Subject: Indoor mini quadcopter with prop guard

Hello,

We sell radio-controlled toys to families. We want a palm-sized quadcopter with a prop guard, for beginners who fly in the living room. We plan 100,000 a year. The handset and the USB charging lead already exist, so you design only the craft.

It must fit a space of 85 x 85 x 25 mm in the gift tray and weigh no more than 18 g. The rating that we print is 3.7 V, 5.5 W and 0.06 h of flight. It should climb briskly, turn flips, and answer our 2.4 GHz handset at 25 m. In a dim room the pilot must be able to tell the nose from the tail.

It will bump into walls, be picked up by its guard, land upside down and fall 1 m onto hard floors. The propellers must not touch a wall that it flies against. A parent should be able to change a broken propeller without opening the body. EN 62115 for electric toys applies, and a child must not reach the battery without a tool.

The charger is built into our lead. It gives 4.2 V and 0.2 A through a keyed two-pin plug of 1.25 mm pitch. The body should be in our metallic blue.

The set sells at about 20 dollars, so the craft may cost 5 dollars at the factory gate. It will be built by a contract toy maker with a toolroom, die casting, stamping, moulding, painting, pad printing, sewing and electronics lines, and with the usual suppliers of motors, gears, springs, batteries and fasteners nearby.

Please send us your proposal.

Regards,
Product manager, flying toys

## Design

**What the brief fixes**

- Energy: 5.5 W x 0.06 h = 0.33 Wh, which is 89 mAh at 3.7 V.
- Lift: I aim at 16.5 g, so each rotor carries 4.1 g in a hover. Flips need nearly twice that.
- Handling: five times the weight on one corner of the guard, 0.0165 x 9.81 x 5 = 0.81 N.
- Fall: 0.0165 x 9.81 x 1 = 0.16 J.

**Getting off the ground**

1. **Direct drive, 29 mm propellers.** The 85 mm limit would allow propellers of about 37 mm, with 2 mm between discs and 4.5 mm outside each tip. Their ideal hover power is a fifth lower. But torque for the same lift grows with diameter: 0.28 x 37/29 = 0.36 mN m at full throttle, above the 0.3 peak of a 6 x 12 mm coreless motor. Gears would cure that, at the price of four gear sets and their bearings. The 5 dollar aim decides for a propeller pressed straight onto the shaft.

2. **Torque on each of the four axes.** These are estimates, still to be tested. Both loads fit the motor at 3.7 V, but full throttle is for bursts only. A freshly charged cell may drive the propellers to 44,000 rpm, which takes 0.28 x (44/40)² = 0.34 mN m, above the motor's peak. The 3 A limit doesn't prevent that (4 x 0.6 x 0.34/0.28 = 2.9 A), so the controller must also cut the duty on a fresh cell; this isn't in the model yet.

| | Needed | Motor gives |
|---|---|---|
| Hover, 31,000 rpm | 0.17 mN m | 0.2 rated |
| Full throttle, 40,000 rpm | 0.28 mN m | 0.3 peak |

   Full throttle should lift about 7 g per rotor: 4 x 7 / 16.5 = 1.7 times the weight. Two bronze bushes in each motor guide the shaft. Rotors on one diagonal turn alike and the diagonals oppose, so speed differences alone steer the craft.

3. **Propellers in nylon.** Three blades, 0.6 mm thick over most of their span, which is the least that our moulder fills in nylon. That is 13 % of the widest chord (0.6/4.5), thicker than I'd like for drag. Three flats in the hub grip the 0.8 mm shaft over 1.8 mm. A neck leaves 1.0 mm between hub and motor cap, so a thin fork lifts a propeller off with the body closed.

4. **Cell.** A 100 mAh pouch holds 0.37 Wh: 0.37/5.5 = 0.067 h. It gives 3 A continuously. One standing motor draws 3.7/1.6 = 2.3 A, so four would overload it. The controller therefore holds the total to 3 A and stops all motors when a rotor is blocked.

**Keeping propellers off the wallpaper**

5. **One rail round all four rotors.** Four closed rings need 4 x 2π x 18.2 = 457 mm of rail; one clover-shaped outline needs about 283 mm. The clover wins on mass. It reaches 4.5 mm beyond the blade tips, and the nearest riser clears them by 2.7 mm.

6. **Nylon guard.** Each strut is 1.6 x 1.0 mm at its narrowest. With 0.81 N on a tab 12.5 mm further out, it sees 0.81 x 12.5 / (1.6 x 1.0²/6) = 38 MPa. Polypropylene yields near 30 MPa; nylon, even when moist, near 45.

7. **Closed eyes, not clips.** Each strut ends in a ring round a motor, trapped between the shells. A clip could spring off in a crash. The price is that the upper shell must come off to change the guard.

**A body that is also the motor mount**

8. **Two ABS shells, not a board as frame.** A board that carried the motors would take every knock through its solder joints, and the cell would still need a housing. ABS moulds thin and takes the metallic paint. Most walls are 0.9 to 1.05 mm; our moulder's floor is 0.9. A hollow stop on the crown, between the four propellers, is as high as the guard's tabs: 24.0 mm, which is 3.0 above the propeller noses. In a flat fall upside down the body lands on it. Tabs alone wouldn't do: the four struts yield near 1 N each, and over 3.0 mm they take up 4 x 1 x 0.003 = 0.012 J of the 0.16.

9. **Motors as dowels.** The split at z = 9.1 mm crosses the cans. Crush ribs grip each can by 0.09 mm at both ends, eight below and six above, so the motors stay in the lower shell when the upper one lifts. Eleven short lips keep the seam flush between them.

10. **Feet under the motors.** Each can stands on 1.0 mm of plastic directly above the floor. A propeller pressed on at the table loads the foot, not the arm. A keel under each arm stiffens it for handling.

11. **Low belly.** The cell lies between the motors, 1.2 mm above the floor. The belly clears the floor by 0.25 mm. Its bay takes a pack of up to 15.5 x 21.5 mm, and a foam pad fills the gap to the board.

**Wires, lights and charging**

12. **Board.** An X-shaped 0.8 mm FR4 board is clamped at four screws. Its tongues reach toward the pods, so motor leads stay short: two 0.3 mm wires leave under each can, climb a channel beside it and are soldered from above. Two 0.8 mm leads join the cell. A quarter-wave antenna wire, about 31 mm at 2.4 GHz, curls under the crown.

13. **Nose and tail.** Blue LEDs in front, red behind, each over a clear lens that stands 1.2 mm below the keel. Front propellers are orange, rear ones black.

14. **Socket and switch.** The keyed socket sits on a shelf at the tail, 0.1 mm inside the housing's mouth, so fingers can reach the plug. With the slide switch on, the cell feeds the controller's regulator; with it off, the motor transistors are held shut and the socket is joined to the cell for charging.

**Making 100,000 a year**

- Upper and lower shell: ABS, injection moulded, parted at the seam, with drafted walls and bores; painted outside.
- Guard: PA6, injection moulded. The rail leans 0.6 over 1.9 mm, so each face leaves its own mould half.
- Propellers: PA6, injection moulded. Two tools, one per hand, each run in two colours.
- Lenses: clear PC, injection moulded.
- Board: etched, routed, placed and reflowed. Foam pad: die cut.
- Bought: motors, cell, switch, socket, 1.4 x 4 tapping screws.

**Assembly**

1. Reflow the board with socket and switch. Stick on the foam; solder the antenna and the cell.
2. Press four lenses, then four motors, into the lower shell.
3. Lay in the cell and the board. Solder the motor leads in the open.
4. Pass the guard's eyes over the cans and close the upper shell.
5. Drive four screws from below.
6. Stand the craft on its feet and press on the propellers by hand and colour.

For a new guard, take off the propellers and the upper shell; no wire is disturbed. For a new motor, also unsolder its two leads.

**Check against the brief**

| Target | Verdict |
|---|---|
| 85 x 85 x 25 mm | Met: 75 x 75 x 24.0 |
| 18 g | Met by estimate: 16.5 g, of which chips, wires and paint are about 0.2 |
| 3.7 V | Met: one cell |
| 5.5 W, 0.06 h | Power not met at full throttle, which draws about 4 x 0.6 A x 3.7 V = 8.9 W; a hover takes about 5.5 W. Could the printed rating stand for the hover? If not, it must be raised to about 9 W, since a craft held to 5.5 W could only hover. Time to be tested; 0.067 h at 5.5 W from the cell's rating |
| Brisk climb, flips | To be tested; lift about 1.7 times the weight, less what blunter blade edges will cost |
| 25 m link | To be tested |
| Nose from tail in dim light | To be tested; two colours of light |
| Propellers clear of walls | Met at a light touch: tips 4.5 mm inside the rail's outer edge; how far the guard gives in a hard bump is to be tested |
| Picked up by the guard | To be tested; 38 MPa at 0.81 N on a tab, but a grip on the rail beside it also twists the strut |
| Bumps, 1 m falls | Not met for a hard upside-down fall onto one corner; in a flat one the crown's stop holds the propeller noses 3.0 mm off the floor, if the crown stands it; that and the rest are to be tested |
| Propeller change, body closed | Met for access: 1.0 mm for a fork; the pull is to be tested |
| Battery behind a tool | Met: four screws |
| EN 62115 | To be tested |
| Beginners' fingers | Not met, until the blades' edges are blunt enough |
| Charging lead | Met for fit if its plug is of the PicoBlade pattern: keyed, two pins, 1.25 pitch; not met for the socket's life, until it is replaced |
| Metallic blue | Shells are painted blue; a metallic paint has still to be specified and matched to your colour |
| 100,000 a year | The processes suit it: moulded, die-cut and bought pieces. Output isn't shown; cavities and cycle times have to be worked out, above all for 400,000 propellers |
| 5 dollars | Not costed; direct drive, brushed motors and two propeller tools serve it, but parts, labour and tools must be added up before release |

Trade-offs that I accept, except where I name a change, which must be made before release. None of these changes is in the model yet: it still has the unblunted blade edges and the socket rated for 30 matings, and it lacks a cure for the hard fall onto one corner:

- The crown's stop must end a flat upside-down fall within 3.0 mm, at 0.16/0.003 = 53 N on average. Whether the crown stands that needs a test.
- A hard upside-down fall onto one corner still reaches a hub and its shaft. The tab there can give about 3.0 x 42/24 = 5 mm before the nose touches the floor, but its strut yields near 1 N and so takes up only 0.005 J. How much the rail adds, and what can catch the rest, has to be worked out.
- The guard is open above and below, so fingers can reach the blades. The blades' edges must be made so blunt that they can't cut a child's finger at full throttle, which costs some lift and needs a test. How blunt has to be found by trial, since full throttle already takes 0.28 of the motor's 0.3 mN m. The pack carries a warning to keep fingers, hair and eyes away.
- The blades' thickness costs lift, and the lift figures rest on an assumed drag.
- A lower arm held free yields at an estimated 15 N at the screw, and a propeller takes 15 to 20 N to press on. Propellers must be fitted with the craft on its feet.
- The socket is rated for only 30 matings, far fewer than a toy's charges. Its life needs a test. A socket that takes the same plug and is rated for those charges must replace it; if none is sold, could your lead have another plug?

design.py (build123d, millimetres) builds the pieces and their assembly, and ends with product, the parts list, where each made piece names the folder of its shop programs. Its other words: bodies: what moves as one, the first standing still; joins: how the copies of a body hold; joints: a tree, each at 0 in the pose drawn; holds_by: the pair that keeps a setting, or hand, or load; stops: copies that meet at the end of a range; cables: drawn only; order: each copy with the way it comes from, and how far; show: about six seconds of the product at work; yearly: how many are made in a year; spec: the ratings, loads, sizes and flows of such a product; drives: what moves each axis; balances: it walks, flies, swims or balances.

FILE: design.py
"""Palm-sized toy quadcopter with a one-piece rotor guard. The nose (orange propellers) points to -y."""

import functools
import math

from build123d import *


# Layout
ARM = 18.5  # each rotor axis from both centre planes
DIAGONAL = ARM * math.sqrt(2)
SEAM = 9.1  # height of the joint between the shells
WALL, CROWN_WALL = 0.95, 1.05
DRAFT, BORE_DRAFT = math.tan(math.radians(1.5)), math.tan(math.radians(0.6))

# Body: distances from the centre plane, at stations along each flank
STATION = 2.5
SIDE_SEAM = (10.9, 11.1, 11.7, 12.8, 14.6, 16.8, 19.1, 21.4, 23.7)
END_SEAM = (12.6, 12.7, 13.1, 13.9, 15.2, 17.0, 19.1, 21.4, 23.7)
SPINE_EDGE = (5.2, 5.9, 7.6, 9.8, 12.0, 14.4, 16.8, 19.2, 21.6)
CROWN, CROWN_R = 14.0, 140.0
# A flank from the seam (0, 0) to the edge of the X-shaped spine (1, 1), as shares of its width and height
FLANK = ((-0.01, -0.15), (0, 0), (0.03, 0.2), (0.11, 0.42), (0.27, 0.62), (0.55, 0.79), (0.8, 0.87), (0.9, 0.93), (1, 1), (1.12, 1.06))
FLANK_INSIDE = ((-0.03, -0.2), (-0.005, 0), (0.035, 0.2), (0.125, 0.42), (0.3, 0.61), (0.56, 0.75), (0.85, 0.85), (1.05, 0.98), (1.15, 1.1))
TRAY_BOTTOM, TRAY_R = 7.0, 1.3  # underside of the arms
BELLY_W, BELLY_FRONT, BELLY_REAR = 19.0, -12.4, 12.3
BELLY_R, BELLY_BOTTOM, BELLY_EDGE_R, BELLY_STEP_Z, BELLY_STEP = 2.7, 0.25, 1.2, 2.4, 0.25
BAY_DRAFT = 2.8  # the cell's bay is a funnel without a ledge, 16.3 x 22 at its floor
# Short lips on the lower shell's rim, at these places along each flank, enter pockets in the upper one
LIPS_AT, LIP_L, LIP_INSET, LIP_T, LIP_H, LIP_PLAY = (-11.0, 0, 11.0), 2.0, 0.5, 0.42, 0.5, 0.06
KEEL_BOTTOM, KEEL_W, KEEL_TOP_W = 5.6, 3.6, 5.0  # under each arm, from the belly to the pod: it backs up the motor

# Rear housing over the charge socket
HOOD_REAR, HOOD_W, HOOD_TOP, HOOD_RIDGE_W, HOOD_RIDGE_TOP = 13.2, 8.1, 13.0, 5.5, 13.75
PORT_W, PORT_TOP, EAR_ROOM_W, EAR_ROOM_H = 4.8, HOOD_RIDGE_TOP - CROWN_WALL, 8.7, 1.15

# Motor pods
CAP_D, CAP_TOP, CAP_HOLE_D = 7.9, 14.2, 3.6
STEP_D, STEP_TOP, FLARE_TOP = 8.8, 11.0, 11.6
COLLAR_D, COLLAR_TOP = 9.7, 10.5
POD_D, FOOT_R, BAND_D, BAND_BOTTOM = 8.0, 0.9, 8.7, 7.5
SLOT_ANGLE, SLOT_TOP = 36, 5.6
SADDLE_W, SADDLE_BOTTOM = 2.8, 7.8  # a lug under each strut of the guard
CHANNEL_W, CHANNEL_REACH = 3.4, 4.55
LEAD_WAY_W, LEAD_WAY_REACH, FUNNEL_W, FUNNEL_BOTTOM = 1.5, 3.7, 3.0, 6.6
FOOT_HOLE_D, LEAD_WAY_DEPTH = 4.5, 0.5  # each foot is open under the rear cap: the leads lie free however the can is turned

# Coreless motor 0612 and its seat
MOTOR_D, MOTOR_L, SHAFT_D, SHAFT_OUT = 6.0, 12.0, 0.8, 5.0
CAN_WALL, TUBE_D, BUSH_D, BUSH_L, MAGNET_D, MAGNET_L, WINDING_D, WINDING_T = 0.3, 2.1, 1.6, 1.1, 3.9, 7.0, 5.0, 0.35
TUBE_L, END_CAP_T, BRUSH_POST = 8.8, 0.8, Vector(1.9, 0.85)
MOTOR_BOTTOM, MOTOR_END_PLAY = 1.0, 0.25  # the can stands on its rim; the cap leaves room for one that is 0.2 too long
MOTOR_TOP = MOTOR_BOTTOM + MOTOR_L
POD_BORE, MOTOR_GRIP, GRIP_L = 6.05, 0.09, 2.8  # crush ribs grip each can at both ends, so that it dowels cap and pod together
CAP_RIBS, FOOT_RIBS = 6, 8  # fewer in the cap, so that the motors stay in their pods when the upper shell comes off

# Guard; radii are from a rotor axis
RAIL_R, RAIL_Z, RAIL_T, RAIL_H, RAIL_LEAN, RAIL_EDGE_R = 18.2, 19.2, 1.2, 1.9, 0.6, 0.3
WAIST, WAIST_R = 28.5, 3.5
STRUT_W, STRUT_T, STRUT_ROOT_W = 1.6, 1.0, 2.7
KNEE, KNEE_R, KNEE_INSIDE_R, KNEE_W, FLARE_START = 17.3, 1.6, 2.6, 4.4, 12.0
RISER_W, RISER_FLARE_R = 6.2, 1.6
WINDOW_W, WINDOW_START = 2.6, 15.4
TAB_W, TAB_TOP_W, TAB_H, TAB_T = 5.0, 3.9, 3.9, 0.8  # the tabs end 3.0 above the propellers' noses
EYE_D, EYE_PLAY = 7.6, 0.2  # the guard lifts off after the upper shell, and no lead is disturbed
EYE_LIFT, PIP_D, PIP_CRUSH = 0.15, 0.5, 0.04  # room over each eye, which three pips take up
RAIL_BOTTOM, RAIL_TOP = RAIL_Z - RAIL_H / 2, RAIL_Z + RAIL_H / 2

# Stop on the upper shell's crown, as high as the guard's tabs
STOP_D, STOP_SLOPE, STOP_EDGE_R, STOP_TOP = 7.6, 0.08, 1.2, RAIL_TOP + TAB_H - 0.05

# Propeller; z from the hub's lower face
HUB_Z, HUB_H, HUB_D, NOSE_D, BLADE_Z, ROOT_H, BLADES = 14.5, 6.5, 3.2, 2.7, 3.4, 2.6, 3
DIMPLE_D, DIMPLE_DEPTH = 1.0, 0.2  # in the nose, round the gate
NECK_D, NECK_H = 2.0, 0.7  # leaves a shoulder 1.0 above the cap, under which a fork lifts the propeller off
# Three flats in the bore touch a circle 0.05 under the shaft: they grip at every tolerance, with 15 to 20 N
HUB_BORE, HUB_GRIP_D, HUB_GRIP_L = 0.86, 0.75, 1.8
HUB_BORE_DEPTH = MOTOR_TOP + SHAFT_OUT - HUB_Z  # pressed home on the shaft's end
BLADE_T = 0.6
BLADE_EDGE, CAMBER = 0.25, 0.07
AEROFOIL = ((0.15, 0.82), (0.4, 0.97), (0.68, 1), (0.9, 0.9))  # share of the chord from the trailing edge, share of the thickness
# radius, chord, blade angle, thickness
BLADE = ((0.9, 1.9, 38, 0.8), (2.5, 3.4, 37, 0.7), (4.5, 4.3, 34, BLADE_T), (6.5, 4.5, 29, BLADE_T), (8.5, 4.3, 25, BLADE_T), (10.5, 3.8, 21, BLADE_T),
         (12.2, 3.3, 18, BLADE_T), (13.4, 2.7, 17, BLADE_T), (14.1, 1.9, 16, 0.45), (14.5, 0.8, 16, 0.3))
CLOCKWISE, ANTICLOCKWISE = -1, 1
# x, y, the angle at which a blade stands, hand
ROTORS = {"front left": (ARM, -ARM, 75, CLOCKWISE), "front right": (-ARM, -ARM, 83, ANTICLOCKWISE),
          "rear right": (-ARM, ARM, 15, CLOCKWISE), "rear left": (ARM, ARM, 69, ANTICLOCKWISE)}

# Board
BOARD_TOP, BOARD_T = SEAM, 0.8
BOARD_Z = BOARD_TOP - BOARD_T
BOARD_SIDE, BOARD_END = 9.6, 11.2
SIDE_ROOT, END_ROOT = (13.0, 10.2), (11.3, 14.35)  # where the concave edges run into a tongue
TONGUE_TIP, TONGUE_W, LED_AT, MOTOR_PAD_AT, MOTOR_PAD_PITCH = 20.9, 3.4, 18.6, 19.8, 1.4  # along and across a diagonal
SHELF_W, SHELF_END, SHELF_R = 9.5, 13.05, 0.5  # carries the charge socket out to the hood's mouth
CELL_PAD_X, CELL_PAD_Y, ANTENNA_PAD = 5.7, 9.6, (-4.8, -9.6)

# A clear lens under each LED, captive between its seat and the board; its frosted tip stands below the keel and is seen from the side
LENS_D, LENS_HEAD_D, LENS_HEAD_H, LENS_SEAT, LENS_TIP = 1.7, 2.2, 0.7, 6.6, 4.4
LENS_HOLE_D, LENS_GRIP = 1.68, 0.08  # its hole is just tight, and three flats in it grip where the sizes scatter

# Screws and bosses
SCREW_X, SCREW_Y, SCREW_SEAT = 10.4, 11.2, BOARD_Z - WALL
SCREW_D, SCREW_L, SCREW_HEAD_D, SCREW_HEAD_H = 1.4, 4.0, 2.7, 1.15
PILOT_D, PILOT_TOP, CLEARANCE_D, COUNTERBORE_D = 1.1, 12.1, 1.7, 3.1
BOSS_D, SPIGOT_D, BOARD_HOLE_D, SEAT_BOSS_D = 3.1, 2.2, 2.5, 4.7

# Switch, socket, cell and pad
SWITCH_Y, SWITCH_W, SWITCH_DEPTH, SWITCH_H, SWITCH_TRAVEL, KNOB_W, KNOB_H, KNOB_L = 9.8, 6.7, 2.6, 1.4, 1.5, 1.3, 0.8, 2.5
SOCKET_W, SOCKET_DEPTH, SOCKET_H, SOCKET_PITCH, SOCKET_EARS = 4.25, 4.2, 3.4, 1.25, 7.65
SOCKET_Y = HOOD_REAR - 0.1 - SOCKET_DEPTH / 2  # its mouth is flush with the hood's
CELL_W, CELL_L, CELL_T, TERRACE_L, TERRACE_T = 15.0, 21.0, 5.5, 4.0, 2.8  # with its protection circuit; the largest pack is 15.5 x 21.5
CELL_Y, CELL_Z = (BELLY_FRONT + BELLY_REAR) / 2, BELLY_BOTTOM + WALL
FOAM_W, FOAM_L, FOAM_T, FOAM_R = CELL_W, CELL_L - TERRACE_L, 2.0, 1.5  # soft foam over the pouch's whole face; it gives as the cell swells
FOAM_Y = CELL_Y - TERRACE_L / 2
LEAD_D, CELL_LEAD_D, ANTENNA_R, ANTENNA_Z = 0.3, 0.8, 4.8, 11.8

# The cell's volts; a motor's ohms, and its amperes at full throttle; the amperes to which the controller holds the whole craft
VOLTS, MOTOR_OHMS, MOTOR_AMPS, CURRENT_LIMIT = 3.7, 1.6, 0.75, 3.0

UP, DOWN = (Align.CENTER, Align.CENTER, Align.MIN), (Align.CENTER, Align.CENTER, Align.MAX)


def at_pods():
    """The four rotor axes, each with its x pointing away from the body."""
    return PolarLocations(DIAGONAL, 4, start_angle=45)


def at_screws():
    return GridLocations(2 * SCREW_X, 2 * SCREW_Y, 2, 2)


def at_lenses():
    return PolarLocations(LED_AT, 4, start_angle=45)


def on_arm(sx, sy, along, across=0.0):
    """x and y of a point on the arm that points to (sx, sy); across counts toward the nose or tail."""
    return sx * (along - across) / math.sqrt(2), sy * (along + across) / math.sqrt(2)


def corner(sketch, x, y):
    return sketch.vertices().sort_by_distance((x, y, 0))[0]


def pin(d, z0, z1, slope=BORE_DRAFT):
    """A drafted round, d across at z0, narrowing toward z1."""
    return Solid.make_cone(d / 2, d / 2 - slope * abs(z1 - z0), abs(z1 - z0), Plane((0, 0, z0), z_dir=(0, 0, z1 - z0)))


def three_flats(d, grip_d):
    """A hole, d across, with three flats that touch a circle of grip_d."""
    with BuildSketch() as hole:
        Circle(d / 2)
        RegularPolygon(grip_d / 2, 3, major_radius=False, mode=Mode.INTERSECT)
    return hole.sketch


def crush_ribs(count, end, way):
    """V-ribs in a motor's bore, from its closed end up (1) or down (-1) to their lead-in"""
    crest, root, start = (MOTOR_D - MOTOR_GRIP) / 2, POD_BORE / 2 + 0.1, end + way * GRIP_L
    with BuildPart() as ribs:
        with BuildSketch(Plane.XY.offset(end)):
            with PolarLocations(0, count, start_angle=180 / count):
                Polygon((crest, 0), (root, crest - root), (root, root - crest), align=None)
        extrude(amount=way * GRIP_L)
        add(pin(2 * root - 0.1, start, start - way * 0.8, 0.3), mode=Mode.SUBTRACT)
    return ribs.part


# The X-shaped body, which both shells share


def crown_height(x, y):
    return CROWN - CROWN_R + math.sqrt(CROWN_R**2 - x * x - y * y)


def upper_flank(k, seam, wall):
    spine = SPINE_EDGE[k] - wall / 3
    top = crown_height(k * STATION, SPINE_EDGE[k]) - wall
    return [(seam + (spine - seam) * u, SEAM + (top - SEAM) * v) for u, v in (FLANK_INSIDE if wall else FLANK)]


def lower_flank(k, seam, wall):
    bottom, r = TRAY_BOTTOM + wall, TRAY_R - wall * 0.7
    side = [(seam - (SEAM - z) * 2 * DRAFT, z) for z in (SEAM + 1, SEAM, bottom + r * 1.2, bottom + r * 0.9)]
    bilge = [(side[-1][0] - r * (1 - math.cos(a)), bottom + r * (0.9 - math.sin(a))) for a in map(math.radians, (25, 50))]
    return side + bilge + [(bilge[-1][0] - r * 0.7, bottom - r * 0.25)]


def inset_seam(seams, k, inset):
    """The seam's distance from the centre plane at station k, moved inward square to itself."""
    ahead = min(k + 1, len(seams) - 1)
    slope = (seams[ahead] - seams[abs(k - 1)]) / ((ahead - k + 1) * STATION)
    return seams[k] - inset * math.hypot(1, slope)


def scoop(seams, flank, wall):
    """All that lies outside one flank, on the +y side, lofted along x."""
    last = len(seams) - 1
    with BuildPart() as outside:
        for station in range(-last, last + 1):
            k = abs(station)
            with BuildSketch(Plane.YZ.offset(station * STATION)):
                with BuildLine():
                    line = Spline(flank(k, inset_seam(seams, k, wall), wall))
                    Polyline(line @ 1, (DIAGONAL + 1, (line @ 1).Y), (DIAGONAL + 1, (line @ 0).Y), line @ 0)
                make_face()
        loft()
    return outside.part


def seam_strips(section, length):
    """A section of (inset, height over the seam), lofted along each flank and cut to short lengths at the lips' places."""
    strips, last = [], len(SIDE_SEAM) - 3
    for seams, start in ((END_SEAM, 0), (SIDE_SEAM, 90)):
        with BuildPart() as strip:
            for station in range(-last, last + 1):
                with BuildSketch(Plane.YZ.offset(station * STATION)):
                    Polygon(*[(inset_seam(seams, abs(station), inset), SEAM + height) for inset, height in section], align=None)
            loft()
            with BuildSketch():
                with Locations([(x, 0) for x in LIPS_AT]):
                    Rectangle(length, 2 * DIAGONAL)
            extrude(amount=CROWN, mode=Mode.INTERSECT)
        strips += [Rot(0, 0, start + turn) * piece for turn in (0, 180) for piece in strip.solids()]
    return strips


def star(blank, flank, wall):
    """A round blank, hollowed to an X by its four flanks."""
    with BuildPart() as body:
        add(blank)
        for seams, start in ((END_SEAM, 0), (SIDE_SEAM, 90)):
            with PolarLocations(0, 2, start_angle=start):
                add(scoop(seams, flank, wall), mode=Mode.SUBTRACT)
    return body.part


# Upper shell


def dome(wall):
    """The blank of the upper shell; its top is the spine, with the stop on which the body lands upside down."""
    rim, base = DIAGONAL - 1, SEAM - wall / 3
    foot, top = STOP_D / 2 - wall, STOP_TOP - wall
    tip = foot - STOP_SLOPE * (STOP_TOP - CROWN)
    with BuildPart() as blank:
        with BuildSketch(Plane.XZ) as section:
            with BuildLine():
                arc = RadiusArc((foot, crown_height(foot, 0) - wall), (rim, crown_height(rim, 0) - wall), CROWN_R)
                Polyline(arc @ 1, (rim, base), (0, base), (0, top), (tip, top), arc @ 0)
            make_face()
            fillet(corner(section, tip, top), STOP_EDGE_R - wall * 0.7)
        revolve(axis=Axis.Z)
    return blank.part


def motor_cap():
    collar, step, top, flare = COLLAR_D / 2 - 0.03, STEP_D / 2 - 0.03, CAP_D / 2 - 0.02, CAP_D / 2 + 0.03
    with BuildPart() as cap:
        with BuildSketch(Plane.XZ) as section:
            with BuildLine():
                Polyline((top, CAP_TOP), (0, CAP_TOP), (0, SEAM), (COLLAR_D / 2, SEAM), (collar, COLLAR_TOP), (STEP_D / 2, COLLAR_TOP), (step, STEP_TOP))
                wall = Line((top, CAP_TOP), (flare, FLARE_TOP))
                TangentArc(wall @ 1, (step, STEP_TOP), tangent=wall % 1)
            make_face()
            fillet(corner(section, collar, COLLAR_TOP), 0.35)
            fillet(corner(section, step, STEP_TOP), 0.2)
            fillet(corner(section, top, CAP_TOP), 0.8)
        revolve(axis=Axis.Z)
    return cap.part


def motor_seat():
    """The room in a cap: recess and notch for the guard's eye, lead-in, the ribbed bore for the can, and the shaft opening"""
    recess, ledge, bore, lip = (EYE_D + EYE_PLAY) / 2, SEAM + STRUT_T + EYE_LIFT, POD_BORE / 2, MOTOR_TOP + MOTOR_END_PLAY
    with BuildPart() as seat:
        with BuildSketch(Plane.XZ):
            Polygon((0, SEAM - 1), (recess + 0.03, SEAM - 1), (recess, ledge), (bore + 0.25, ledge), (bore, ledge + 0.3),
                    (bore, lip - 0.2), (bore - 0.2, lip), (CAP_HOLE_D / 2 + 0.03, lip),
                    (CAP_HOLE_D / 2, CAP_TOP + 0.5), (0, CAP_TOP + 0.5), align=None)
        revolve(axis=Axis.Z)
        with BuildSketch(Plane.XY.offset(SEAM - 1)):
            with Locations((recess, 0)):
                Rectangle(2.4, STRUT_ROOT_W + EYE_PLAY + 0.1)
        extrude(amount=ledge - SEAM + 1, taper=1.5)
        add(crush_ribs(CAP_RIBS, lip, -1), mode=Mode.SUBTRACT)
        with PolarLocations(recess - PIP_D / 2 - 0.05, 3):
            add(pin(PIP_D, ledge, SEAM + STRUT_T - PIP_CRUSH, 0.7), mode=Mode.SUBTRACT)
    return seat.part


def hood():
    foot, step, ridge = HOOD_W / 2 + 0.07, HOOD_W / 2 - 0.05, HOOD_RIDGE_W / 2
    half = [(foot, SEAM), (step, HOOD_TOP), (ridge + 0.05, HOOD_TOP), (ridge, HOOD_RIDGE_TOP)]
    with BuildPart() as housing:
        with BuildSketch(Plane.XZ.offset(-HOOD_REAR)) as section:
            Polygon(*half, *[(-x, z) for x, z in reversed(half)], align=None)
            for side in (1, -1):
                fillet(corner(section, side * step, HOOD_TOP), 0.4)
                fillet(corner(section, side * ridge, HOOD_RIDGE_TOP), 0.4)
        extrude(amount=HOOD_REAR - SPINE_EDGE[0] + 0.5)
        split(bisect_by=Plane((0, HOOD_REAR, SEAM), z_dir=(0, 1, DRAFT)), keep=Keep.BOTTOM)
    return housing.part


def charge_port():
    """The room under the hood, open to the rear; its low sides hold the socket's ears down"""
    wide, step = HOOD_W / 2 - CROWN_WALL, HOOD_TOP - CROWN_WALL
    half = [(EAR_ROOM_W / 2 + 0.1, SEAM - 1), (EAR_ROOM_W / 2, SEAM + EAR_ROOM_H), (wide + 0.06, SEAM + EAR_ROOM_H), (wide, step),
            (PORT_W / 2 + 0.03, step), (PORT_W / 2, PORT_TOP)]
    with BuildPart() as port:
        with BuildSketch(Plane.XZ.offset(-HOOD_REAR - 0.6)) as section:
            Polygon(*half, *[(-x, z) for x, z in reversed(half)], align=None)
            for side in (1, -1):
                fillet([corner(section, side * wide, step), corner(section, side * PORT_W / 2, PORT_TOP)], 0.3)
        extrude(amount=HOOD_REAR - 3)
        split(bisect_by=Plane((0, HOOD_REAR + 0.5, SEAM), z_dir=(0, 1, 2 * DRAFT)), keep=Keep.BOTTOM)
    return port.part


@functools.cache
def upper_skin():
    with BuildPart() as skin:
        add(star(dome(0), upper_flank, 0))
        with at_pods():
            add(motor_cap())
        add(hood())
    return skin.part


@functools.cache
def upper_room():
    with BuildPart() as room:
        add(star(dome(CROWN_WALL), upper_flank, CROWN_WALL))
        with at_pods():
            add(pin(CAP_D + 0.3, CAP_TOP, SEAM + STRUT_T + EYE_LIFT), mode=Mode.SUBTRACT)
            add(motor_seat())
        add(charge_port())
        rebate, depth, inside = LIP_INSET - LIP_PLAY, LIP_H + 0.1, CROWN_WALL + 0.5
        add(seam_strips(((rebate - 0.02, -0.2), (rebate + 0.06, depth), (inside, depth), (inside, -0.2)), LIP_L + 0.4))
    return room.part


@functools.cache
def upper_boss():
    """A screw boss: its shoulder bears on the board and its spigot locates it"""
    top, tip = PILOT_TOP + 0.6, BOARD_Z + 0.15
    with BuildPart() as boss:
        with BuildSketch(Plane.XZ):
            Polygon((PILOT_D / 2 + 0.12, tip), (SPIGOT_D / 2 - 0.15, tip), (SPIGOT_D / 2, tip + 0.3), (SPIGOT_D / 2, BOARD_TOP), (BOSS_D / 2, BOARD_TOP),
                    (BOSS_D / 2 + 0.04, top - 0.5), (BOSS_D / 2 - 0.3, top), (0, top), (0, PILOT_TOP), (PILOT_D / 2 - 0.035, PILOT_TOP),
                    (PILOT_D / 2, tip + 0.3), align=None)
        revolve(axis=Axis.Z)
    return boss.part


def make_upper_shell():
    with BuildPart() as shell:
        add(upper_skin())
        add(upper_room(), mode=Mode.SUBTRACT)
        with at_screws():
            add(upper_boss())
    return shell.part


# Lower shell


def tray(wall):
    """The blank of the lower shell's arms."""
    return pin(2 * DIAGONAL - 2, SEAM + wall / 3, TRAY_BOTTOM + wall)


def lower_pod():
    foot, band, channel_top = POD_D / 2 - 0.02, BAND_D / 2 - 0.05, TRAY_BOTTOM + 0.5
    with BuildPart() as pod:
        with BuildSketch(Plane.XY.offset(channel_top)):
            with Locations((-CHANNEL_REACH / 2, 0)):
                RectangleRounded(CHANNEL_REACH + 0.2, CHANNEL_W + 0.2, 0.7)
        extrude(amount=-channel_top, taper=1)
        with BuildSketch(Plane.XZ) as side:
            Polygon((0, 0.1), (0, SEAM), (-CHANNEL_REACH - 0.4, SEAM), (-CHANNEL_REACH - 0.4, 0.1), align=None)
            fillet(corner(side, -CHANNEL_REACH, 0), 2.4)
        extrude(amount=CHANNEL_W, both=True, mode=Mode.INTERSECT)
        with BuildSketch(Plane.XZ) as section:
            Polygon((0, 0), (foot, 0), (POD_D / 2 + 0.05, BAND_BOTTOM - 0.3), (band, BAND_BOTTOM), (BAND_D / 2, SEAM), (0, SEAM), align=None)
            fillet(corner(section, foot, 0), FOOT_R)
        revolve(axis=Axis.Z)
        add(saddle())
    return pod.part


def saddle():
    """The lug that closes the collar's notch from below and carries the root of the guard's strut."""
    rim = COLLAR_D / 2
    with BuildPart() as lug:
        with BuildSketch(Plane.XZ) as section:
            Polygon((0, SADDLE_BOTTOM), (rim - 0.05, SADDLE_BOTTOM), (rim, SEAM), (0, SEAM), align=None)
            fillet(corner(section, rim, SADDLE_BOTTOM), 0.4)
        revolve(axis=Axis.Z)
        with BuildSketch(Plane.XY.offset(SEAM)):
            with Locations((rim, 0)):
                Rectangle(rim, SADDLE_W)
        extrude(amount=-2, taper=1.5, mode=Mode.INTERSECT)
    return lug.part


def keel():
    """Reaches inward from a rotor axis"""
    top, start = TRAY_BOTTOM + 0.4, math.hypot(SCREW_X, SCREW_Y) - COUNTERBORE_D - DIAGONAL
    with BuildPart() as rib:
        with BuildSketch(Plane.YZ.offset(start)) as section:
            Polygon((KEEL_W / 2, KEEL_BOTTOM), (KEEL_TOP_W / 2, top), (-KEEL_TOP_W / 2, top), (-KEEL_W / 2, KEEL_BOTTOM), align=None)
            fillet(section.vertices().group_by(Axis.Y)[0], 0.5)
        extrude(amount=-start - POD_BORE / 2)
    return rib.part


def screw_tower():
    """The wall round a screw's counterbore, which ends flush with the keel"""
    with BuildPart() as tower:
        add(pin(COUNTERBORE_D + 2 * WALL + 0.1, TRAY_BOTTOM + WALL, KEEL_BOTTOM, DRAFT))
        chamfer(tower.edges().sort_by(Axis.Z)[0], 0.6)
    return tower.part


def pod_room():
    """The motor's bore, ribbed at its foot; its lead-in; the hole under it; and the leads' way beside it, which opens as a funnel"""
    foot, hole, top, deck, groove = POD_BORE / 2, FOOT_HOLE_D / 2, SEAM + 0.5, TRAY_BOTTOM + WALL, MOTOR_BOTTOM - LEAD_WAY_DEPTH
    mouth, ramp_end = foot + BORE_DRAFT * (SEAM - MOTOR_BOTTOM), TONGUE_TIP - DIAGONAL
    half = [(LEAD_WAY_W / 2 - 0.06, 0), (LEAD_WAY_W / 2 + 0.03, FUNNEL_BOTTOM), (FUNNEL_W / 2, top)]
    with BuildPart() as room:
        with BuildSketch(Plane.XZ) as side:
            Polygon((0, groove), (0, top), (ramp_end, top), (ramp_end, deck + 0.2), (-LEAD_WAY_REACH - 0.07, FUNNEL_BOTTOM - 0.4), (-LEAD_WAY_REACH, groove), align=None)
            fillet(corner(side, -LEAD_WAY_REACH, groove), 1.1)
            fillet(corner(side, -LEAD_WAY_REACH, FUNNEL_BOTTOM - 0.4), 1.0)
        extrude(amount=FUNNEL_W, both=True)
        with BuildSketch(Plane.YZ):
            Polygon(*half, *[(-y, z) for y, z in reversed(half)], align=None)
        extrude(amount=ramp_end - 1, mode=Mode.INTERSECT)
        with BuildSketch(Plane.XZ):
            Polygon((0, -0.1), (hole - 0.04, -0.1), (hole, MOTOR_BOTTOM - 0.25), (hole + 0.25, MOTOR_BOTTOM), (foot, MOTOR_BOTTOM), (mouth, SEAM - 0.3),
                    (mouth + 0.3, SEAM), (mouth + 0.3, top), (0, top), align=None)
        revolve(axis=Axis.Z)
        add(crush_ribs(FOOT_RIBS, MOTOR_BOTTOM, 1), mode=Mode.SUBTRACT)
    return room.part


@functools.cache
def seam_lips():
    """Chamfered at the top, they lead the shells together and keep their walls flush"""
    outer, inner = LIP_INSET, LIP_INSET + LIP_T
    return seam_strips(((outer, -0.2), (outer + 0.02, LIP_H / 2), (outer + 0.15, LIP_H), (inner - 0.02, LIP_H), (inner, -0.2)), LIP_L)


def tub(inset, top, bottom, corner_r, edge_r, draft):
    with BuildPart() as tier:
        with BuildSketch(Plane.XY.offset(top)):
            with Locations((0, CELL_Y)):
                RectangleRounded(BELLY_W - 2 * inset, BELLY_REAR - BELLY_FRONT - 2 * inset, corner_r)
        extrude(amount=bottom - top, taper=draft)
        fillet(tier.edges().group_by(Axis.Z)[0], edge_r)
    return tier.part


@functools.cache
def lower_skin():
    with BuildPart() as skin:
        add(star(tray(0), lower_flank, 0))
        add(tub(0, TRAY_BOTTOM + 0.8, BELLY_STEP_Z, BELLY_R, 0.15, 1))
        add(tub(BELLY_STEP, TRAY_BOTTOM + 0.8, BELLY_BOTTOM, BELLY_R, BELLY_EDGE_R, 1))
        with at_pods():
            add(lower_pod())
            add(keel())
        with at_screws():
            add(screw_tower())
        add(seam_lips())
    return skin.part


@functools.cache
def lower_room():
    with BuildPart() as room:
        add(star(tray(WALL), lower_flank, WALL))
        with at_pods():
            add(pin(POD_D + 0.5, TRAY_BOTTOM, SEAM + 2), mode=Mode.SUBTRACT)
            add(pod_room())
        add(tub(WALL, BOARD_Z, CELL_Z, BELLY_R - WALL, 0.3, BAY_DRAFT))
        with at_screws():
            add(pin(SEAT_BOSS_D, BELLY_STEP_Z, BOARD_Z, DRAFT), mode=Mode.SUBTRACT)
        with at_lenses():
            add(pin(LENS_HEAD_D + 0.2, BOARD_Z, LENS_SEAT, DRAFT))
        for width, floor in ((SHELF_W + 0.5, BOARD_Z), (PORT_W + 0.1, BOARD_Z - SWITCH_H - 0.1)):  # notches for the board's shelf and the switch's knob
            with BuildSketch(Plane.XY.offset(SEAM + 1)):
                with Locations((0, END_SEAM[0] - 0.5)):
                    Rectangle(width, 3.0)
            extrude(amount=floor - SEAM - 1, taper=3)
    return room.part


def pod_slots():
    """Four slots with radial sides; a rim under the motor still joins the legs between them."""
    reach = POD_D / 2 + 0.3
    half = reach * math.tan(math.radians(SLOT_ANGLE / 2))
    with BuildPart() as slots:
        with BuildSketch(Plane.XY.offset(-0.1)):
            with PolarLocations(0, 4, start_angle=45):
                Polygon((1, -half / reach), (reach, -half), (reach, half), (1, half / reach), align=None)
            Circle(POD_BORE / 2 - 0.07, mode=Mode.SUBTRACT)
        extrude(amount=SLOT_TOP + 0.1, taper=0.7)
    return slots.part


@functools.cache
def lower_openings():
    """What is open from below: four slots in each pod, the screws' counterbores and the holes for the lenses."""
    with BuildPart() as openings:
        with at_pods():
            add(pod_slots())
        with at_screws():
            add(pin(COUNTERBORE_D, SCREW_SEAT, BELLY_BOTTOM, -BORE_DRAFT))
            add(pin(CLEARANCE_D, SCREW_SEAT - 0.2, BOARD_Z + 0.05))
        with BuildSketch(Plane.XY.offset(LENS_SEAT + 0.05)):
            with at_lenses():
                add(three_flats(LENS_HOLE_D, LENS_D - LENS_GRIP))
        extrude(amount=LENS_TIP - LENS_SEAT)
    return openings.part


def make_lower_shell():
    with BuildPart() as shell:
        add(lower_skin())
        add(lower_room(), mode=Mode.SUBTRACT)
        add(lower_openings(), mode=Mode.SUBTRACT)
    return shell.part


# Guard


def rail_line():
    """The rail's centre line as a face: four lobes, joined by short straight waists."""
    with BuildSketch() as clover:
        with GridLocations(2 * ARM, 2 * ARM, 2, 2):
            Circle(RAIL_R)
        Rectangle(2 * WAIST, 2 * WAIST)
        fillet([v for v in clover.vertices() if abs(max(abs(v.X), abs(v.Y)) - WAIST) < 0.01], WAIST_R)
    return clover.face()


def rail_radius(z, side):
    """The radius of the rail's outer (1) or inner (-1) face, which lean outward."""
    return RAIL_R + side * RAIL_T / 2 + RAIL_LEAN * (z - RAIL_Z) / RAIL_H


def strut_section():
    """Strut, knee, riser and tab in a plane through a rotor axis."""
    top, deck, neck, root = RAIL_TOP + TAB_H, SEAM + STRUT_T, RAIL_BOTTOM - 0.3, EYE_D / 2 - 0.4
    outer, inner = 0.9, -0.9  # the riser is a little thinner than the rail
    tab = rail_radius(RAIL_TOP - RAIL_EDGE_R, inner)
    with BuildSketch() as section:
        Polygon((root, SEAM), (KNEE, SEAM), (rail_radius(neck, outer), neck), (rail_radius(RAIL_Z, outer), RAIL_Z), (tab + TAB_T + 0.05, RAIL_TOP),
                (tab + TAB_T, top), (tab + 0.07, top), (tab, RAIL_TOP - RAIL_EDGE_R), (rail_radius(neck, inner), neck), (KNEE - STRUT_T, deck), (root, deck), align=None)
        fillet(corner(section, KNEE, SEAM), KNEE_R)
        fillet(corner(section, KNEE - STRUT_T, deck), KNEE_INSIDE_R)
    return section.sketch


def riser_window():
    with BuildPart() as window:
        with BuildSketch(Plane.XY.offset(SEAM - 1)):
            with Locations((WINDOW_START + 4, 0)):
                SlotOverall(8, WINDOW_W + 0.1)
        extrude(amount=RAIL_Z - SEAM + 1, taper=0.6)
        with BuildSketch(Plane.YZ):
            with Locations((0, RAIL_BOTTOM - 0.15)):
                RectangleRounded(WINDOW_W + 0.2, RAIL_Z, 1.0, align=(Align.CENTER, Align.MAX))
        extrude(amount=2 * RAIL_R, mode=Mode.INTERSECT)
    return window.part


def guard_strut():
    """One strut from its eye to its tab, about a rotor axis, reaching along +x."""
    top, wide = RAIL_TOP + TAB_H - 0.05, RISER_W / 2 + RISER_FLARE_R + 0.3
    half = [(KNEE_W / 2 - 0.1, SEAM - 1), (RISER_W / 2, RAIL_BOTTOM), (wide, RAIL_BOTTOM + 0.15), (wide, RAIL_Z), (TAB_W / 2 + 0.2, RAIL_Z),
            (TAB_W / 2, RAIL_TOP), (TAB_TOP_W / 2, top)]
    with BuildPart() as strut:
        revolve(Plane.XZ.rotated((0, 0, -40)) * strut_section(), axis=Axis.Z, revolution_arc=80)
        with BuildSketch(Plane.YZ) as front:
            Polygon(*half, *[(-y, z) for y, z in reversed(half)], align=None)
            for side in (1, -1):
                fillet(corner(front, side * RISER_W / 2, RAIL_BOTTOM), RISER_FLARE_R)
                fillet(corner(front, side * TAB_TOP_W / 2, top), 0.5)
        extrude(amount=2 * RAIL_R, mode=Mode.INTERSECT)
        with BuildSketch(Plane.XY.offset(SEAM - 1)):
            with BuildLine():
                root = Polyline((2, 0), (2, STRUT_ROOT_W / 2), (COLLAR_D / 2 - 0.3, STRUT_ROOT_W / 2), (COLLAR_D / 2 + 0.9, STRUT_W / 2), (FLARE_START, STRUT_W / 2))
                flare = TangentArc(root @ 1, (KNEE - 0.7, KNEE_W / 2 + 0.4), tangent=(1, 0))
                Polyline(flare @ 1, (KNEE - 0.9, RISER_W), (RAIL_R + 3, RISER_W), (RAIL_R + 3, 0))
                mirror(about=Plane.XZ)
            make_face()
        extrude(amount=top, mode=Mode.INTERSECT)
        add(riser_window(), mode=Mode.SUBTRACT)
        with BuildSketch(Plane.XY.offset(SEAM)):  # eye round the motor, trapped between the shells
            Circle(EYE_D / 2)
            Circle((MOTOR_D + EYE_PLAY) / 2, mode=Mode.SUBTRACT)
        extrude(amount=STRUT_T)
    return strut.part


def make_guard():
    with BuildPart() as guard:
        with BuildSketch(Plane.XZ.offset(-ARM)) as section:
            Polygon(*[(ARM + rail_radius(z, side), z) for z, side in ((RAIL_BOTTOM, -1), (RAIL_BOTTOM, 1), (RAIL_TOP, 1), (RAIL_TOP, -1))], align=None)
            fillet(section.vertices(), RAIL_EDGE_R)
        sweep(path=rail_line().outer_wire().moved(Location((0, 0, RAIL_Z))))
        with at_pods():
            add(guard_strut())
    return guard.part


# Propellers


def chord_line(row, hand):
    """Trailing edge, middle and leading edge of a blade section, across the blade and up; and the section's normal."""
    _, chord, angle, _ = row
    along = Vector(hand * math.cos(math.radians(angle)), math.sin(math.radians(angle)))
    normal, centre = Vector(-hand * along.Y, hand * along.X), Vector(0, BLADE_Z)
    return centre - along * chord / 2, centre + normal * CAMBER * chord, centre + along * chord / 2, normal


def blade(hand):
    with BuildPart() as wing:
        for row in BLADE:
            trailing, middle, leading, normal = chord_line(row, hand)
            camber, land = Edge.make_three_point_arc(trailing, middle, leading), Vector(0, BLADE_EDGE / 2 / normal.Y)
            with BuildSketch(Plane.YZ.offset(row[0])):
                with BuildLine():
                    back, face = [Spline(trailing + land * side, *[camber @ at + normal * side * row[3] * share / 2 for at, share in AEROFOIL], leading + land * side)
                                  for side in (1, -1)]
                    Line(back @ 0, face @ 0)
                    Line(back @ 1, face @ 1)
                make_face()
        loft()
    return wing.part


def hub_bore():
    """A chamfered mouth, a plain length that guides the shaft, and the three flats that grip it"""
    bore, start = HUB_BORE / 2, HUB_BORE_DEPTH - HUB_GRIP_L
    with BuildPart() as hole:
        with BuildSketch(Plane.XY.offset(start)):
            add(three_flats(HUB_BORE, HUB_GRIP_D))
        extrude(amount=HUB_GRIP_L)
        with BuildSketch(Plane.XZ):
            Polygon((0, 0), (bore + 0.25, 0), (bore + 0.02, 0.25), (bore + 0.01, start), (bore - 0.1, start + 0.3), (0, start + 0.3), align=None)
        revolve(axis=Axis.Z)
    return hole.part


def propeller(hand):
    shoulder = BLADE_Z + ROOT_H / 2
    with BuildPart() as prop:
        with BuildSketch(Plane.XZ) as section:
            Polygon((0, 0), (NECK_D / 2 - 0.02, 0), (NECK_D / 2, NECK_H), (HUB_D / 2 - 0.05, NECK_H), (HUB_D / 2, shoulder - ROOT_H), (HUB_D / 2, shoulder - 0.15),
                    (NOSE_D / 2, shoulder + 0.1), (NOSE_D / 2 - 0.05, HUB_H), (DIMPLE_D / 2, HUB_H), (DIMPLE_D / 2 - 0.1, HUB_H - DIMPLE_DEPTH),
                    (0, HUB_H - DIMPLE_DEPTH), align=None)
            fillet(corner(section, NOSE_D / 2, HUB_H), 0.8)
        revolve(axis=Axis.Z)
        with PolarLocations(0, BLADES):
            add(blade(hand))
        add(hub_bore(), mode=Mode.SUBTRACT)
    return prop.part


def make_propeller_cw():
    return propeller(CLOCKWISE)


def make_propeller_ccw():
    return propeller(ANTICLOCKWISE)


# Board, pad and lens


def board_outline():
    """An X with concave edges, four tongues and the shelf at the rear."""
    with BuildSketch() as outline:
        with BuildLine():
            for side in (1, -1):
                ThreePointArc((side * SIDE_ROOT[0], -SIDE_ROOT[1]), (side * BOARD_SIDE, 0), (side * SIDE_ROOT[0], SIDE_ROOT[1]))
                ThreePointArc((-END_ROOT[0], side * END_ROOT[1]), (0, side * BOARD_END), (END_ROOT[0], side * END_ROOT[1]))
                for end in (1, -1):
                    Polyline((side * SIDE_ROOT[0], end * SIDE_ROOT[1]), on_arm(side, end, TONGUE_TIP, -TONGUE_W / 2),
                             on_arm(side, end, TONGUE_TIP, TONGUE_W / 2), (side * END_ROOT[0], end * END_ROOT[1]))
        make_face()
        Rectangle(SHELF_W, SHELF_END, align=(Align.CENTER, Align.MIN))
        fillet([corner(outline, side * SHELF_W / 2, y) for side in (1, -1) for y in (BOARD_END, SHELF_END)], SHELF_R)
    return outline.face()


def make_flight_board():
    with BuildPart() as board:
        with BuildSketch():
            add(board_outline())
            with at_screws():
                Circle(BOARD_HOLE_D / 2, mode=Mode.SUBTRACT)
        extrude(amount=BOARD_T)
    return board.part


def make_lens():
    """z = 0 is the shoulder under its head."""
    tip, grip = LENS_TIP - LENS_SEAT, KEEL_BOTTOM - LENS_SEAT
    with BuildPart() as lens:
        with BuildSketch(Plane.XZ) as section:
            Polygon((0, tip), (LENS_D / 2 - 0.05, tip), (LENS_D / 2, grip), (LENS_D / 2, 0), (LENS_HEAD_D / 2 - 0.02, 0), (LENS_HEAD_D / 2, LENS_HEAD_H),
                    (0, LENS_HEAD_H), align=None)
            fillet(corner(section, LENS_D / 2, tip), 0.6)
        revolve(axis=Axis.Z)
    return lens.part


def make_foam_pad():
    with BuildPart() as pad:
        with BuildSketch():
            RectangleRounded(FOAM_W, FOAM_L, FOAM_R)
        extrude(amount=FOAM_T)
    return pad.part


# Bought parts. The motor's front face is z = 0 and its shaft points up.


def make_motor_can():
    """The steel can with its central bearing tube."""
    inside = MOTOR_D / 2 - CAN_WALL
    with BuildPart() as can:
        with BuildSketch(Plane.XZ) as section:
            Polygon((BUSH_D / 2, 0), (MOTOR_D / 2, 0), (MOTOR_D / 2, -MOTOR_L), (inside, -MOTOR_L), (inside, -CAN_WALL), (TUBE_D / 2 + CAN_WALL, -CAN_WALL),
                    (TUBE_D / 2 + CAN_WALL, -BUSH_L), (TUBE_D / 2, -BUSH_L), (TUBE_D / 2, -TUBE_L), (BUSH_D / 2, -TUBE_L), align=None)
            fillet(corner(section, MOTOR_D / 2, 0), 0.4)
        revolve(axis=Axis.Z)
    return can.part


def sleeve(outside, inside, length):
    with BuildPart() as ring:
        Cylinder(outside / 2, length, align=UP)
        Hole(inside / 2)
    return ring.part


def make_motor_magnet():
    return sleeve(MAGNET_D, TUBE_D, MAGNET_L)


def make_motor_bush():
    return sleeve(BUSH_D, SHAFT_D + 0.04, BUSH_L)


def make_motor_end_cap():
    """The rear cap with its thrust seat and two brushes; a lead leaves under each brush's post."""
    with BuildPart() as cap:
        Cylinder(MOTOR_D / 2 - CAN_WALL, END_CAP_T, align=UP)
        with Locations((0, 0, END_CAP_T / 2)):
            Cylinder(1.1, END_CAP_T, align=UP, mode=Mode.SUBTRACT)
        with PolarLocations(0, 2):
            with Locations((BRUSH_POST.X, BRUSH_POST.Y, END_CAP_T)):
                Box(0.6, 0.6, 0.8, align=UP)
            with Locations((0.7, BRUSH_POST.Y, END_CAP_T + 0.3)):
                Box(2.4, 0.15, 0.4, align=UP)
    return cap.part


def make_motor_rotor():
    """Shaft, commutator and cup winding."""
    end, disc = END_CAP_T / 2 - MOTOR_L + 0.05, -TUBE_L - 0.2
    rim, bore = WINDING_D / 2, WINDING_D / 2 - WINDING_T
    with BuildPart() as rotor:
        with BuildSketch(Plane.XZ) as section:
            Polygon((0, end), (SHAFT_D / 2, end), (SHAFT_D / 2, end + 0.45), (0.75, end + 0.45), (0.75, disc - 0.6), (bore, disc - 0.6), (bore, disc - 0.9),
                    (rim, disc - 0.9), (rim, -0.9), (bore, -0.9), (bore, disc), (SHAFT_D / 2, disc), (SHAFT_D / 2, SHAFT_OUT), (0, SHAFT_OUT), align=None)
            chamfer(corner(section, SHAFT_D / 2, SHAFT_OUT), 0.15)
        revolve(axis=Axis.Z)
    return rotor.part


def make_cell():
    """A pouch cell; its tabs and protection circuit lie taped on the thin terrace at the rear."""
    with BuildPart() as cell:
        with Locations((0, -TERRACE_L / 2, 0)):
            Box(CELL_W, CELL_L - TERRACE_L, CELL_T, align=UP)
        fillet(cell.edges(), 0.9)
        with BuildPart() as terrace:
            with Locations((0, CELL_L / 2 - TERRACE_L, 0)):
                Box(CELL_W - 0.6, 2 * TERRACE_L, TERRACE_T, align=UP)
            fillet(terrace.edges(), 0.5)
    return cell.part


def make_switch_body():
    """Hangs under the board from z = 0."""
    with BuildPart() as body:
        Box(SWITCH_W, SWITCH_DEPTH, SWITCH_H, align=DOWN)
        with Locations((0, 0, -SWITCH_H / 2)):
            Box(2 * KNOB_W + SWITCH_TRAVEL, SWITCH_DEPTH / 2 + 0.1, KNOB_H + 0.1, mode=Mode.SUBTRACT)
            Box(KNOB_W + SWITCH_TRAVEL + 0.1, SWITCH_DEPTH, KNOB_H + 0.1, align=(Align.CENTER, Align.MIN, Align.CENTER), mode=Mode.SUBTRACT)
    return body.part


def make_switch_slider():
    with BuildPart() as slider:
        Box(2 * KNOB_W, SWITCH_DEPTH / 2, KNOB_H)
        Box(KNOB_W, SWITCH_DEPTH / 2 + KNOB_L, KNOB_H, align=(Align.CENTER, Align.MIN, Align.CENTER))
        chamfer(slider.edges().filter_by(Axis.Z).group_by(Axis.Y)[-1], 0.2)
    return slider.part


def make_charge_socket():
    """Two pins at 1.25 pitch, off centre in their shroud, which keys the plug (PicoBlade pattern)."""
    with BuildPart() as socket:
        Box(SOCKET_W, SOCKET_DEPTH, SOCKET_H, align=UP)
        chamfer(socket.edges().filter_by(Axis.Y).group_by(Axis.Z)[-1], 0.25)
        with Locations((0, 0.3, 0)):
            Box(SOCKET_EARS, 2.8, 1.0, align=UP)
        with Locations((0, 0.8, 0.5)):
            Box(SOCKET_W - 0.9, SOCKET_DEPTH - 0.8, SOCKET_H - 0.9, align=UP, mode=Mode.SUBTRACT)
        with Locations((0, -0.1, SOCKET_H - 1.3)):
            with GridLocations(SOCKET_PITCH, 0, 2, 1):
                Box(0.3, 2.6, 0.6)
    return socket.part


def make_screw():
    with BuildPart() as screw:
        Cylinder(SCREW_HEAD_D / 2, SCREW_HEAD_H, align=UP)
        fillet(screw.edges().sort_by(Axis.Z)[-1], 0.5)
        with Locations((0, 0, SCREW_HEAD_H)):
            with PolarLocations(0, 2, angular_range=180):
                Box(1.5, 0.35, 0.7, align=DOWN, mode=Mode.SUBTRACT)
        Cylinder(SCREW_D / 2, SCREW_L, align=DOWN)
        chamfer(screw.edges().filter_by(GeomType.CIRCLE).sort_by(Axis.Z)[0], 0.5)
    return screw.part

if __name__ == "__main__":
    cw, ccw, screw, lens = make_propeller_cw(), make_propeller_ccw(), make_screw(), make_lens()
    can, magnet, bush, end_cap, rotor = make_motor_can(), make_motor_magnet(), make_motor_bush(), make_motor_end_cap(), make_motor_rotor()
    hub = {name: Location((x, y, HUB_Z), (0, 0, angle)) for name, (x, y, angle, _) in ROTORS.items()}
    axes = [(x, y) for x, y, _, _ in ROTORS.values()]
    posts_across = 90 - math.degrees(math.atan2(BRUSH_POST.Y, BRUSH_POST.X))
    assembly = Compound(children=[
        Location() * make_upper_shell(),  # Upper shell-1
        Location() * make_lower_shell(),  # Lower shell-1
        Location() * make_guard(),  # Guard-1
        hub["front left"] * cw,  # Front propeller CW-1
        hub["front right"] * ccw,  # Front propeller CCW-1
        hub["rear right"] * cw,  # Rear propeller CW-1
        hub["rear left"] * ccw,  # Rear propeller CCW-1
        *[Location((x, y, MOTOR_TOP)) * can for x, y in axes],  # Motor can
        *[Location((x, y, MOTOR_TOP - TUBE_L)) * magnet for x, y in axes],  # Motor magnet
        *[Location((x, y, MOTOR_TOP - depth)) * bush for depth in (BUSH_L, TUBE_L) for x, y in axes],  # Motor bush
        *[Location((x, y, MOTOR_BOTTOM), (0, 0, math.degrees(math.atan2(y, x)) + posts_across)) * end_cap for x, y in axes],  # Motor end cap
        *[Location((x, y, MOTOR_TOP)) * rotor for x, y in axes],  # Motor rotor
        Location((0, 0, BOARD_Z)) * make_flight_board(),  # Flight board-1
        Location((0, SOCKET_Y, BOARD_TOP)) * make_charge_socket(),  # Charge socket-1
        Location((0, SWITCH_Y, BOARD_Z)) * make_switch_body(),  # Switch body-1
        Location((-SWITCH_TRAVEL / 2, SWITCH_Y, BOARD_Z - SWITCH_H / 2)) * make_switch_slider(),  # Switch slider-1
        Location((0, FOAM_Y, BOARD_Z - FOAM_T)) * make_foam_pad(),  # Foam pad-1
        Location((0, CELL_Y, CELL_Z)) * make_cell(),  # Cell-1
        *[Location((x * LED_AT / DIAGONAL, y * LED_AT / DIAGONAL, LENS_SEAT)) * lens for x, y in axes],  # Lens
        *[Location((sx * SCREW_X, sy * SCREW_Y, SCREW_SEAT), (180, 0, 0)) * screw for sx in (1, -1) for sy in (1, -1)],  # Screw
    ])


def motor_lead(x, y, side, finish):
    """From a brush's post across the rear cap, up the channel beside the can, and in an arch down into its hole in the board's tongue."""
    sx, sy = math.copysign(1, x), math.copysign(1, y)
    inward, up, down = [*on_arm(sx, sy, -1), 0], [0, 0, 1], [0, 0, -1]
    climb, bend = DIAGONAL - LEAD_WAY_REACH + LEAD_D * 0.75, 3.1 * LEAD_D
    low, apart, pad = MOTOR_BOTTOM - LEAD_WAY_DEPTH + LEAD_D * 0.7, side * LEAD_D * 0.6, side * MOTOR_PAD_PITCH / 2
    way = [(DIAGONAL, side * BRUSH_POST.length, MOTOR_BOTTOM - LEAD_D / 2, [*on_arm(sx, sy, -0.6, -side * 0.8), 0]),
           (climb + bend, apart, low, inward), (climb, apart, low + bend, up), (climb, apart, FUNNEL_BOTTOM - 0.4, up),
           (MOTOR_PAD_AT + 2 * bend, pad, BOARD_TOP, up), (MOTOR_PAD_AT + bend, pad, BOARD_TOP + bend, inward), (MOTOR_PAD_AT, pad, BOARD_TOP, down)]
    return {"d": LEAD_D, "finish": finish, "through": [["frame", [*on_arm(sx, sy, along, across), z], heading] for along, across, z, heading in way]}


def cell_lead(side, finish):
    """Across the cell's terrace and up to the board, long enough to swing the cell aside for soldering."""
    y, z = CELL_Y + (CELL_L - TERRACE_L) / 2 + side * 0.5, CELL_Z + TERRACE_T + CELL_LEAD_D / 2
    return {"d": CELL_LEAD_D, "finish": finish, "through": [
        ["frame", [-side * 4.5, y, z], [side, 0, 0]], ["frame", [side * 2.2, y, z], [side, 0, 0]], ["frame", [side * CELL_PAD_X, CELL_PAD_Y, BOARD_Z], [0, 0, 1]]]}


def antenna():
    """A quarter-wave wire, curled under the upper shell's crown."""
    curl = [["frame", [ANTENNA_R * math.cos(a), ANTENNA_R * math.sin(a), ANTENNA_Z], [math.sin(a), -math.cos(a), 0]] for a in map(math.radians, (180, 90, 0, -70))]
    return {"d": LEAD_D, "finish": "white plastic", "through": [["frame", [*ANTENNA_PAD, BOARD_TOP + LEAD_D / 2], [0, 0.9, 0.4]], *curl]}


MOTOR = f"coreless DC motor 0612, {VOLTS} V {MOTOR_AMPS} A, {MOTOR_OHMS} ohm, 70000 rpm unloaded"
SWITCH = "slide switch SPDT, PCM12 pattern without pegs, knob 2.5 long, 6 V 0.3 A"
BLUE, ORANGE = "#1c4587 paint", "#f5875a plastic"
PROPELLERS = dict(zip(ROTORS, ("Front propeller CW-1", "Front propeller CCW-1", "Rear propeller CW-1", "Rear propeller CCW-1")))
NUMBERS = dict(zip(ROTORS, (1, 2, 3, 4)))
LEAD_COLOURS = {CLOCKWISE: ("red plastic", "blue plastic"), ANTICLOCKWISE: ("white plastic", "black plastic")}
FROM_BELOW, FROM_ABOVE = [0, 0, -1], [0, 0, 1]


def spin(front, rear, yaw=0):
    """Where the rotors stand after so many turns of the front and rear pair; yaw favours one diagonal."""
    return {name: 360 * (hand * (front if y < 0 else rear) + yaw) for name, (_, y, _, hand) in ROTORS.items()}


product = {
    "name": "Mini quadcopter with rotor guard",
    "yearly": 100000,
    "pieces": {
        "Upper shell": {"folder": "upper_shell", "material": "ABS", "finish": BLUE},
        "Lower shell": {"folder": "lower_shell", "material": "ABS", "finish": BLUE},
        "Guard": {"folder": "guard", "material": "PA6", "finish": ORANGE},
        "Front propeller CW": {"folder": "propeller_cw", "material": "PA6", "finish": ORANGE},
        "Front propeller CCW": {"folder": "propeller_ccw", "material": "PA6", "finish": ORANGE},
        "Rear propeller CW": {"folder": "propeller_cw", "material": "PA6", "finish": "black plastic"},
        "Rear propeller CCW": {"folder": "propeller_ccw", "material": "PA6", "finish": "black plastic"},
        "Flight board": {"folder": "flight_board", "material": "FR4", "finish": "green plastic"},
        "Foam pad": {"folder": "foam_pad", "material": "foam", "finish": "black foam"},
        "Lens": {"folder": "lens", "material": "PC", "finish": "clear"},
        "Motor can": {"bought": MOTOR, "material": "steel", "finish": "nickel", "grams": 0.6},
        "Motor magnet": {"bought": MOTOR, "material": "steel", "finish": "blackened steel", "grams": 0.44},
        "Motor bush": {"bought": MOTOR, "material": "sintered bronze", "finish": "bronze", "grams": 0.01},
        "Motor end cap": {"bought": MOTOR, "material": "PA6", "finish": "white plastic", "grams": 0.03},
        "Motor rotor": {"bought": MOTOR, "material": "steel", "finish": "copper", "grams": 0.3},  # a steel shaft with a copper winding
        # The thermistor is part of the cell's own protection circuit, so the cell has two leads only
        "Cell": {"bought": "lithium polymer cell 551520, 3.7 V 100 mAh 30C, 60C burst, 2C charge, with protection circuit and thermistor",
                 "finish": "aluminium", "grams": 3.3},
        "Switch body": {"bought": SWITCH, "finish": "nickel", "grams": 0.08},
        "Switch slider": {"bought": SWITCH, "material": "PA6", "finish": "black plastic", "grams": 0.01},
        "Charge socket": {"bought": "socket PicoBlade 53261-0271, 2 pins 1.25 pitch, keyed, right angle, 1 A", "material": "PA6", "finish": "white plastic", "grams": 0.08},
        "Screw": {"bought": "TAPPING 1.4x4"},
    },
    "bodies": {"frame": ["Upper shell-1"], "slider": ["Switch slider-1"],
               **{f"{name} rotor": [f"Motor rotor-{n}", PROPELLERS[name]] for name, n in NUMBERS.items()}},
    # The cans are pressed into crush ribs and shut in between the caps' lips and the pods' ledges; the pad is adhesive toward the board only
    "joins": [*[[f"Motor can-{n}", shell, "press"] for n in NUMBERS.values() for shell in ("Upper shell-1", "Lower shell-1")],
              *[[PROPELLERS[name], f"Motor rotor-{n}", "press"] for name, n in NUMBERS.items()],
              *[[f"Lens-{n}", "Lower shell-1", "press"] for n in NUMBERS.values()],
              ["Charge socket-1", "Flight board-1", "solder"], ["Switch body-1", "Flight board-1", "solder"], ["Foam pad-1", "Flight board-1", "glue"]],
    "joints": [*[{"name": name, "type": "hinge", "on": "frame", "moves": f"{name} rotor", "at": [x, y, MOTOR_TOP], "axis": [0, 0, 1]} for name, (x, y, _, _) in ROTORS.items()],
               {"name": "power", "type": "slide", "on": "frame", "moves": "slider", "at": [0, SWITCH_Y, BOARD_Z - SWITCH_H / 2], "axis": [1, 0, 0],
                "range": [0, SWITCH_TRAVEL], "holds_by": ["Switch slider-1", "Switch body-1"]}],
    "stops": [{"joint": "power", "at": end, "between": ["Switch slider-1", "Switch body-1"]} for end in (0, SWITCH_TRAVEL)],
    # Direct drive: a motor gives 0.2 mN m for good and 0.3 up to 50,000 rpm. A propeller (blades 13 to 18 % thick, Re 8,000) lifts 4.1 g, its share of the weight,
    # at about 31,000 rpm, 0.17 mN m and 0.37 A; at full throttle on 3.7 V it lifts about 7 g at 40,000 rpm, 0.28 mN m and 0.6 A
    "drives": [{"joint": name, "by": [f"Motor can-{n}", f"Motor rotor-{n}"], "rated": 0.0002, "peak": 0.0003, "speed": 300000, "brake": False} for name, n in NUMBERS.items()],
    "balances": True,
    # Rails:
    #   VBAT    3.7 V from the cell (red and black leads to BT1), 1.5 A in a hover, 2.5 A at full throttle, held to 3 A.
    #           The cell gives 3 A for good and 6 A in a burst; its protection opens only above that.
    #   CHARGE  4.2 V, 0.2 A from the charger and its lamp in the USB lead, through socket J1 and, while it is off, the slide switch SW1
    #   VSW     VBAT behind SW1, 40 mA: the regulator U4 and the cell-voltage divider
    #   +2V8    from U4, 40 mA: controller U1, gyro and accelerometer U2 (I2C, on the board), radio U3 (white wire antenna)
    # Motors M1 to M4: VBAT and a low-side transistor Q1 to Q4 (5.7 A) with a flywheel diode each, by two leads up each pod's channel;
    # up to 0.75 A running, 2.3 A standing at full voltage. U1 reads the whole current at the shunt R13 every millisecond and trims the duty to the limit.
    # A blocked rotor draws more than its duty allows: U1 then stops all four within 0.2 s, in which the winding warms by 15 K.
    # LEDs: two blue at the front and two red at the rear, from VBAT into open-drain pins of U1, each over a lens. There are no brakes, encoders or fans.
    # Stop: SW1 takes the controller's supply away, and the gate pull-downs then shut all four transistors.
    "cables": [*[motor_lead(x, y, side, finish) for x, y, _, hand in ROTORS.values() for side, finish in zip((-1, 1), LEAD_COLOURS[hand])],
               cell_lead(1, "red plastic"), cell_lead(-1, "black plastic"), antenna()],
    # Socket and switch are reflowed with the board's other parts; antenna and cell are soldered to it on the bench, and the cell hangs ahead of it
    # Each motor goes into its pod alone, with its leads held up in the funnel. They are soldered from above, in the open, before the guard goes on;
    # guard and upper shell then pass over the cans' bare front ends only.
    "order": [
        {"put": ["Lower shell-1"]},
        {"put": [f"Lens-{n}" for n in NUMBERS.values()], "from": FROM_ABOVE, "travel": 8},
        *[{"put": [f"Motor can-{n}", f"Motor magnet-{n}", f"Motor bush-{n}", f"Motor bush-{n + 4}", f"Motor end cap-{n}", f"Motor rotor-{n}"], "from": FROM_ABOVE, "travel": 12}
          for n in NUMBERS.values()],
        {"group": "board", "steps": [
            {"put": ["Flight board-1"]},
            {"put": ["Charge socket-1"], "from": FROM_ABOVE, "travel": 6},
            {"put": ["Switch body-1", "Switch slider-1"], "from": FROM_BELOW, "travel": 6},
            {"put": ["Foam pad-1"], "from": FROM_BELOW, "travel": 6}]},
        {"put": ["Cell-1"], "from": FROM_ABOVE, "travel": 18},
        {"put": ["@board"], "from": FROM_ABOVE, "travel": 14},
        {"put": ["Guard-1"], "from": FROM_ABOVE, "travel": 12},
        {"put": ["Upper shell-1"], "from": FROM_ABOVE, "travel": 15},
        {"put": [f"Screw-{n}" for n in NUMBERS.values()], "from": FROM_BELOW, "travel": 14},
        {"put": list(PROPELLERS.values()), "from": FROM_ABOVE, "travel": 10},
    ],
    "show": [{"move": {"power": SWITCH_TRAVEL}, "seconds": 0.5}, {"light": True, "seconds": 0.5}, {"move": spin(1, 1), "seconds": 1},
             {"move": spin(4, 4), "seconds": 1.5, "steady": True}, {"move": spin(6, 7), "seconds": 1.3, "steady": True},
             {"move": spin(8.5, 9.5, 0.5), "seconds": 1.3, "steady": True}],
    "spec": {"size": [75, 75, None], "grams": 16.5, "volts": 3.7, "watts": 5.5, "run_hours": 0.06},
}
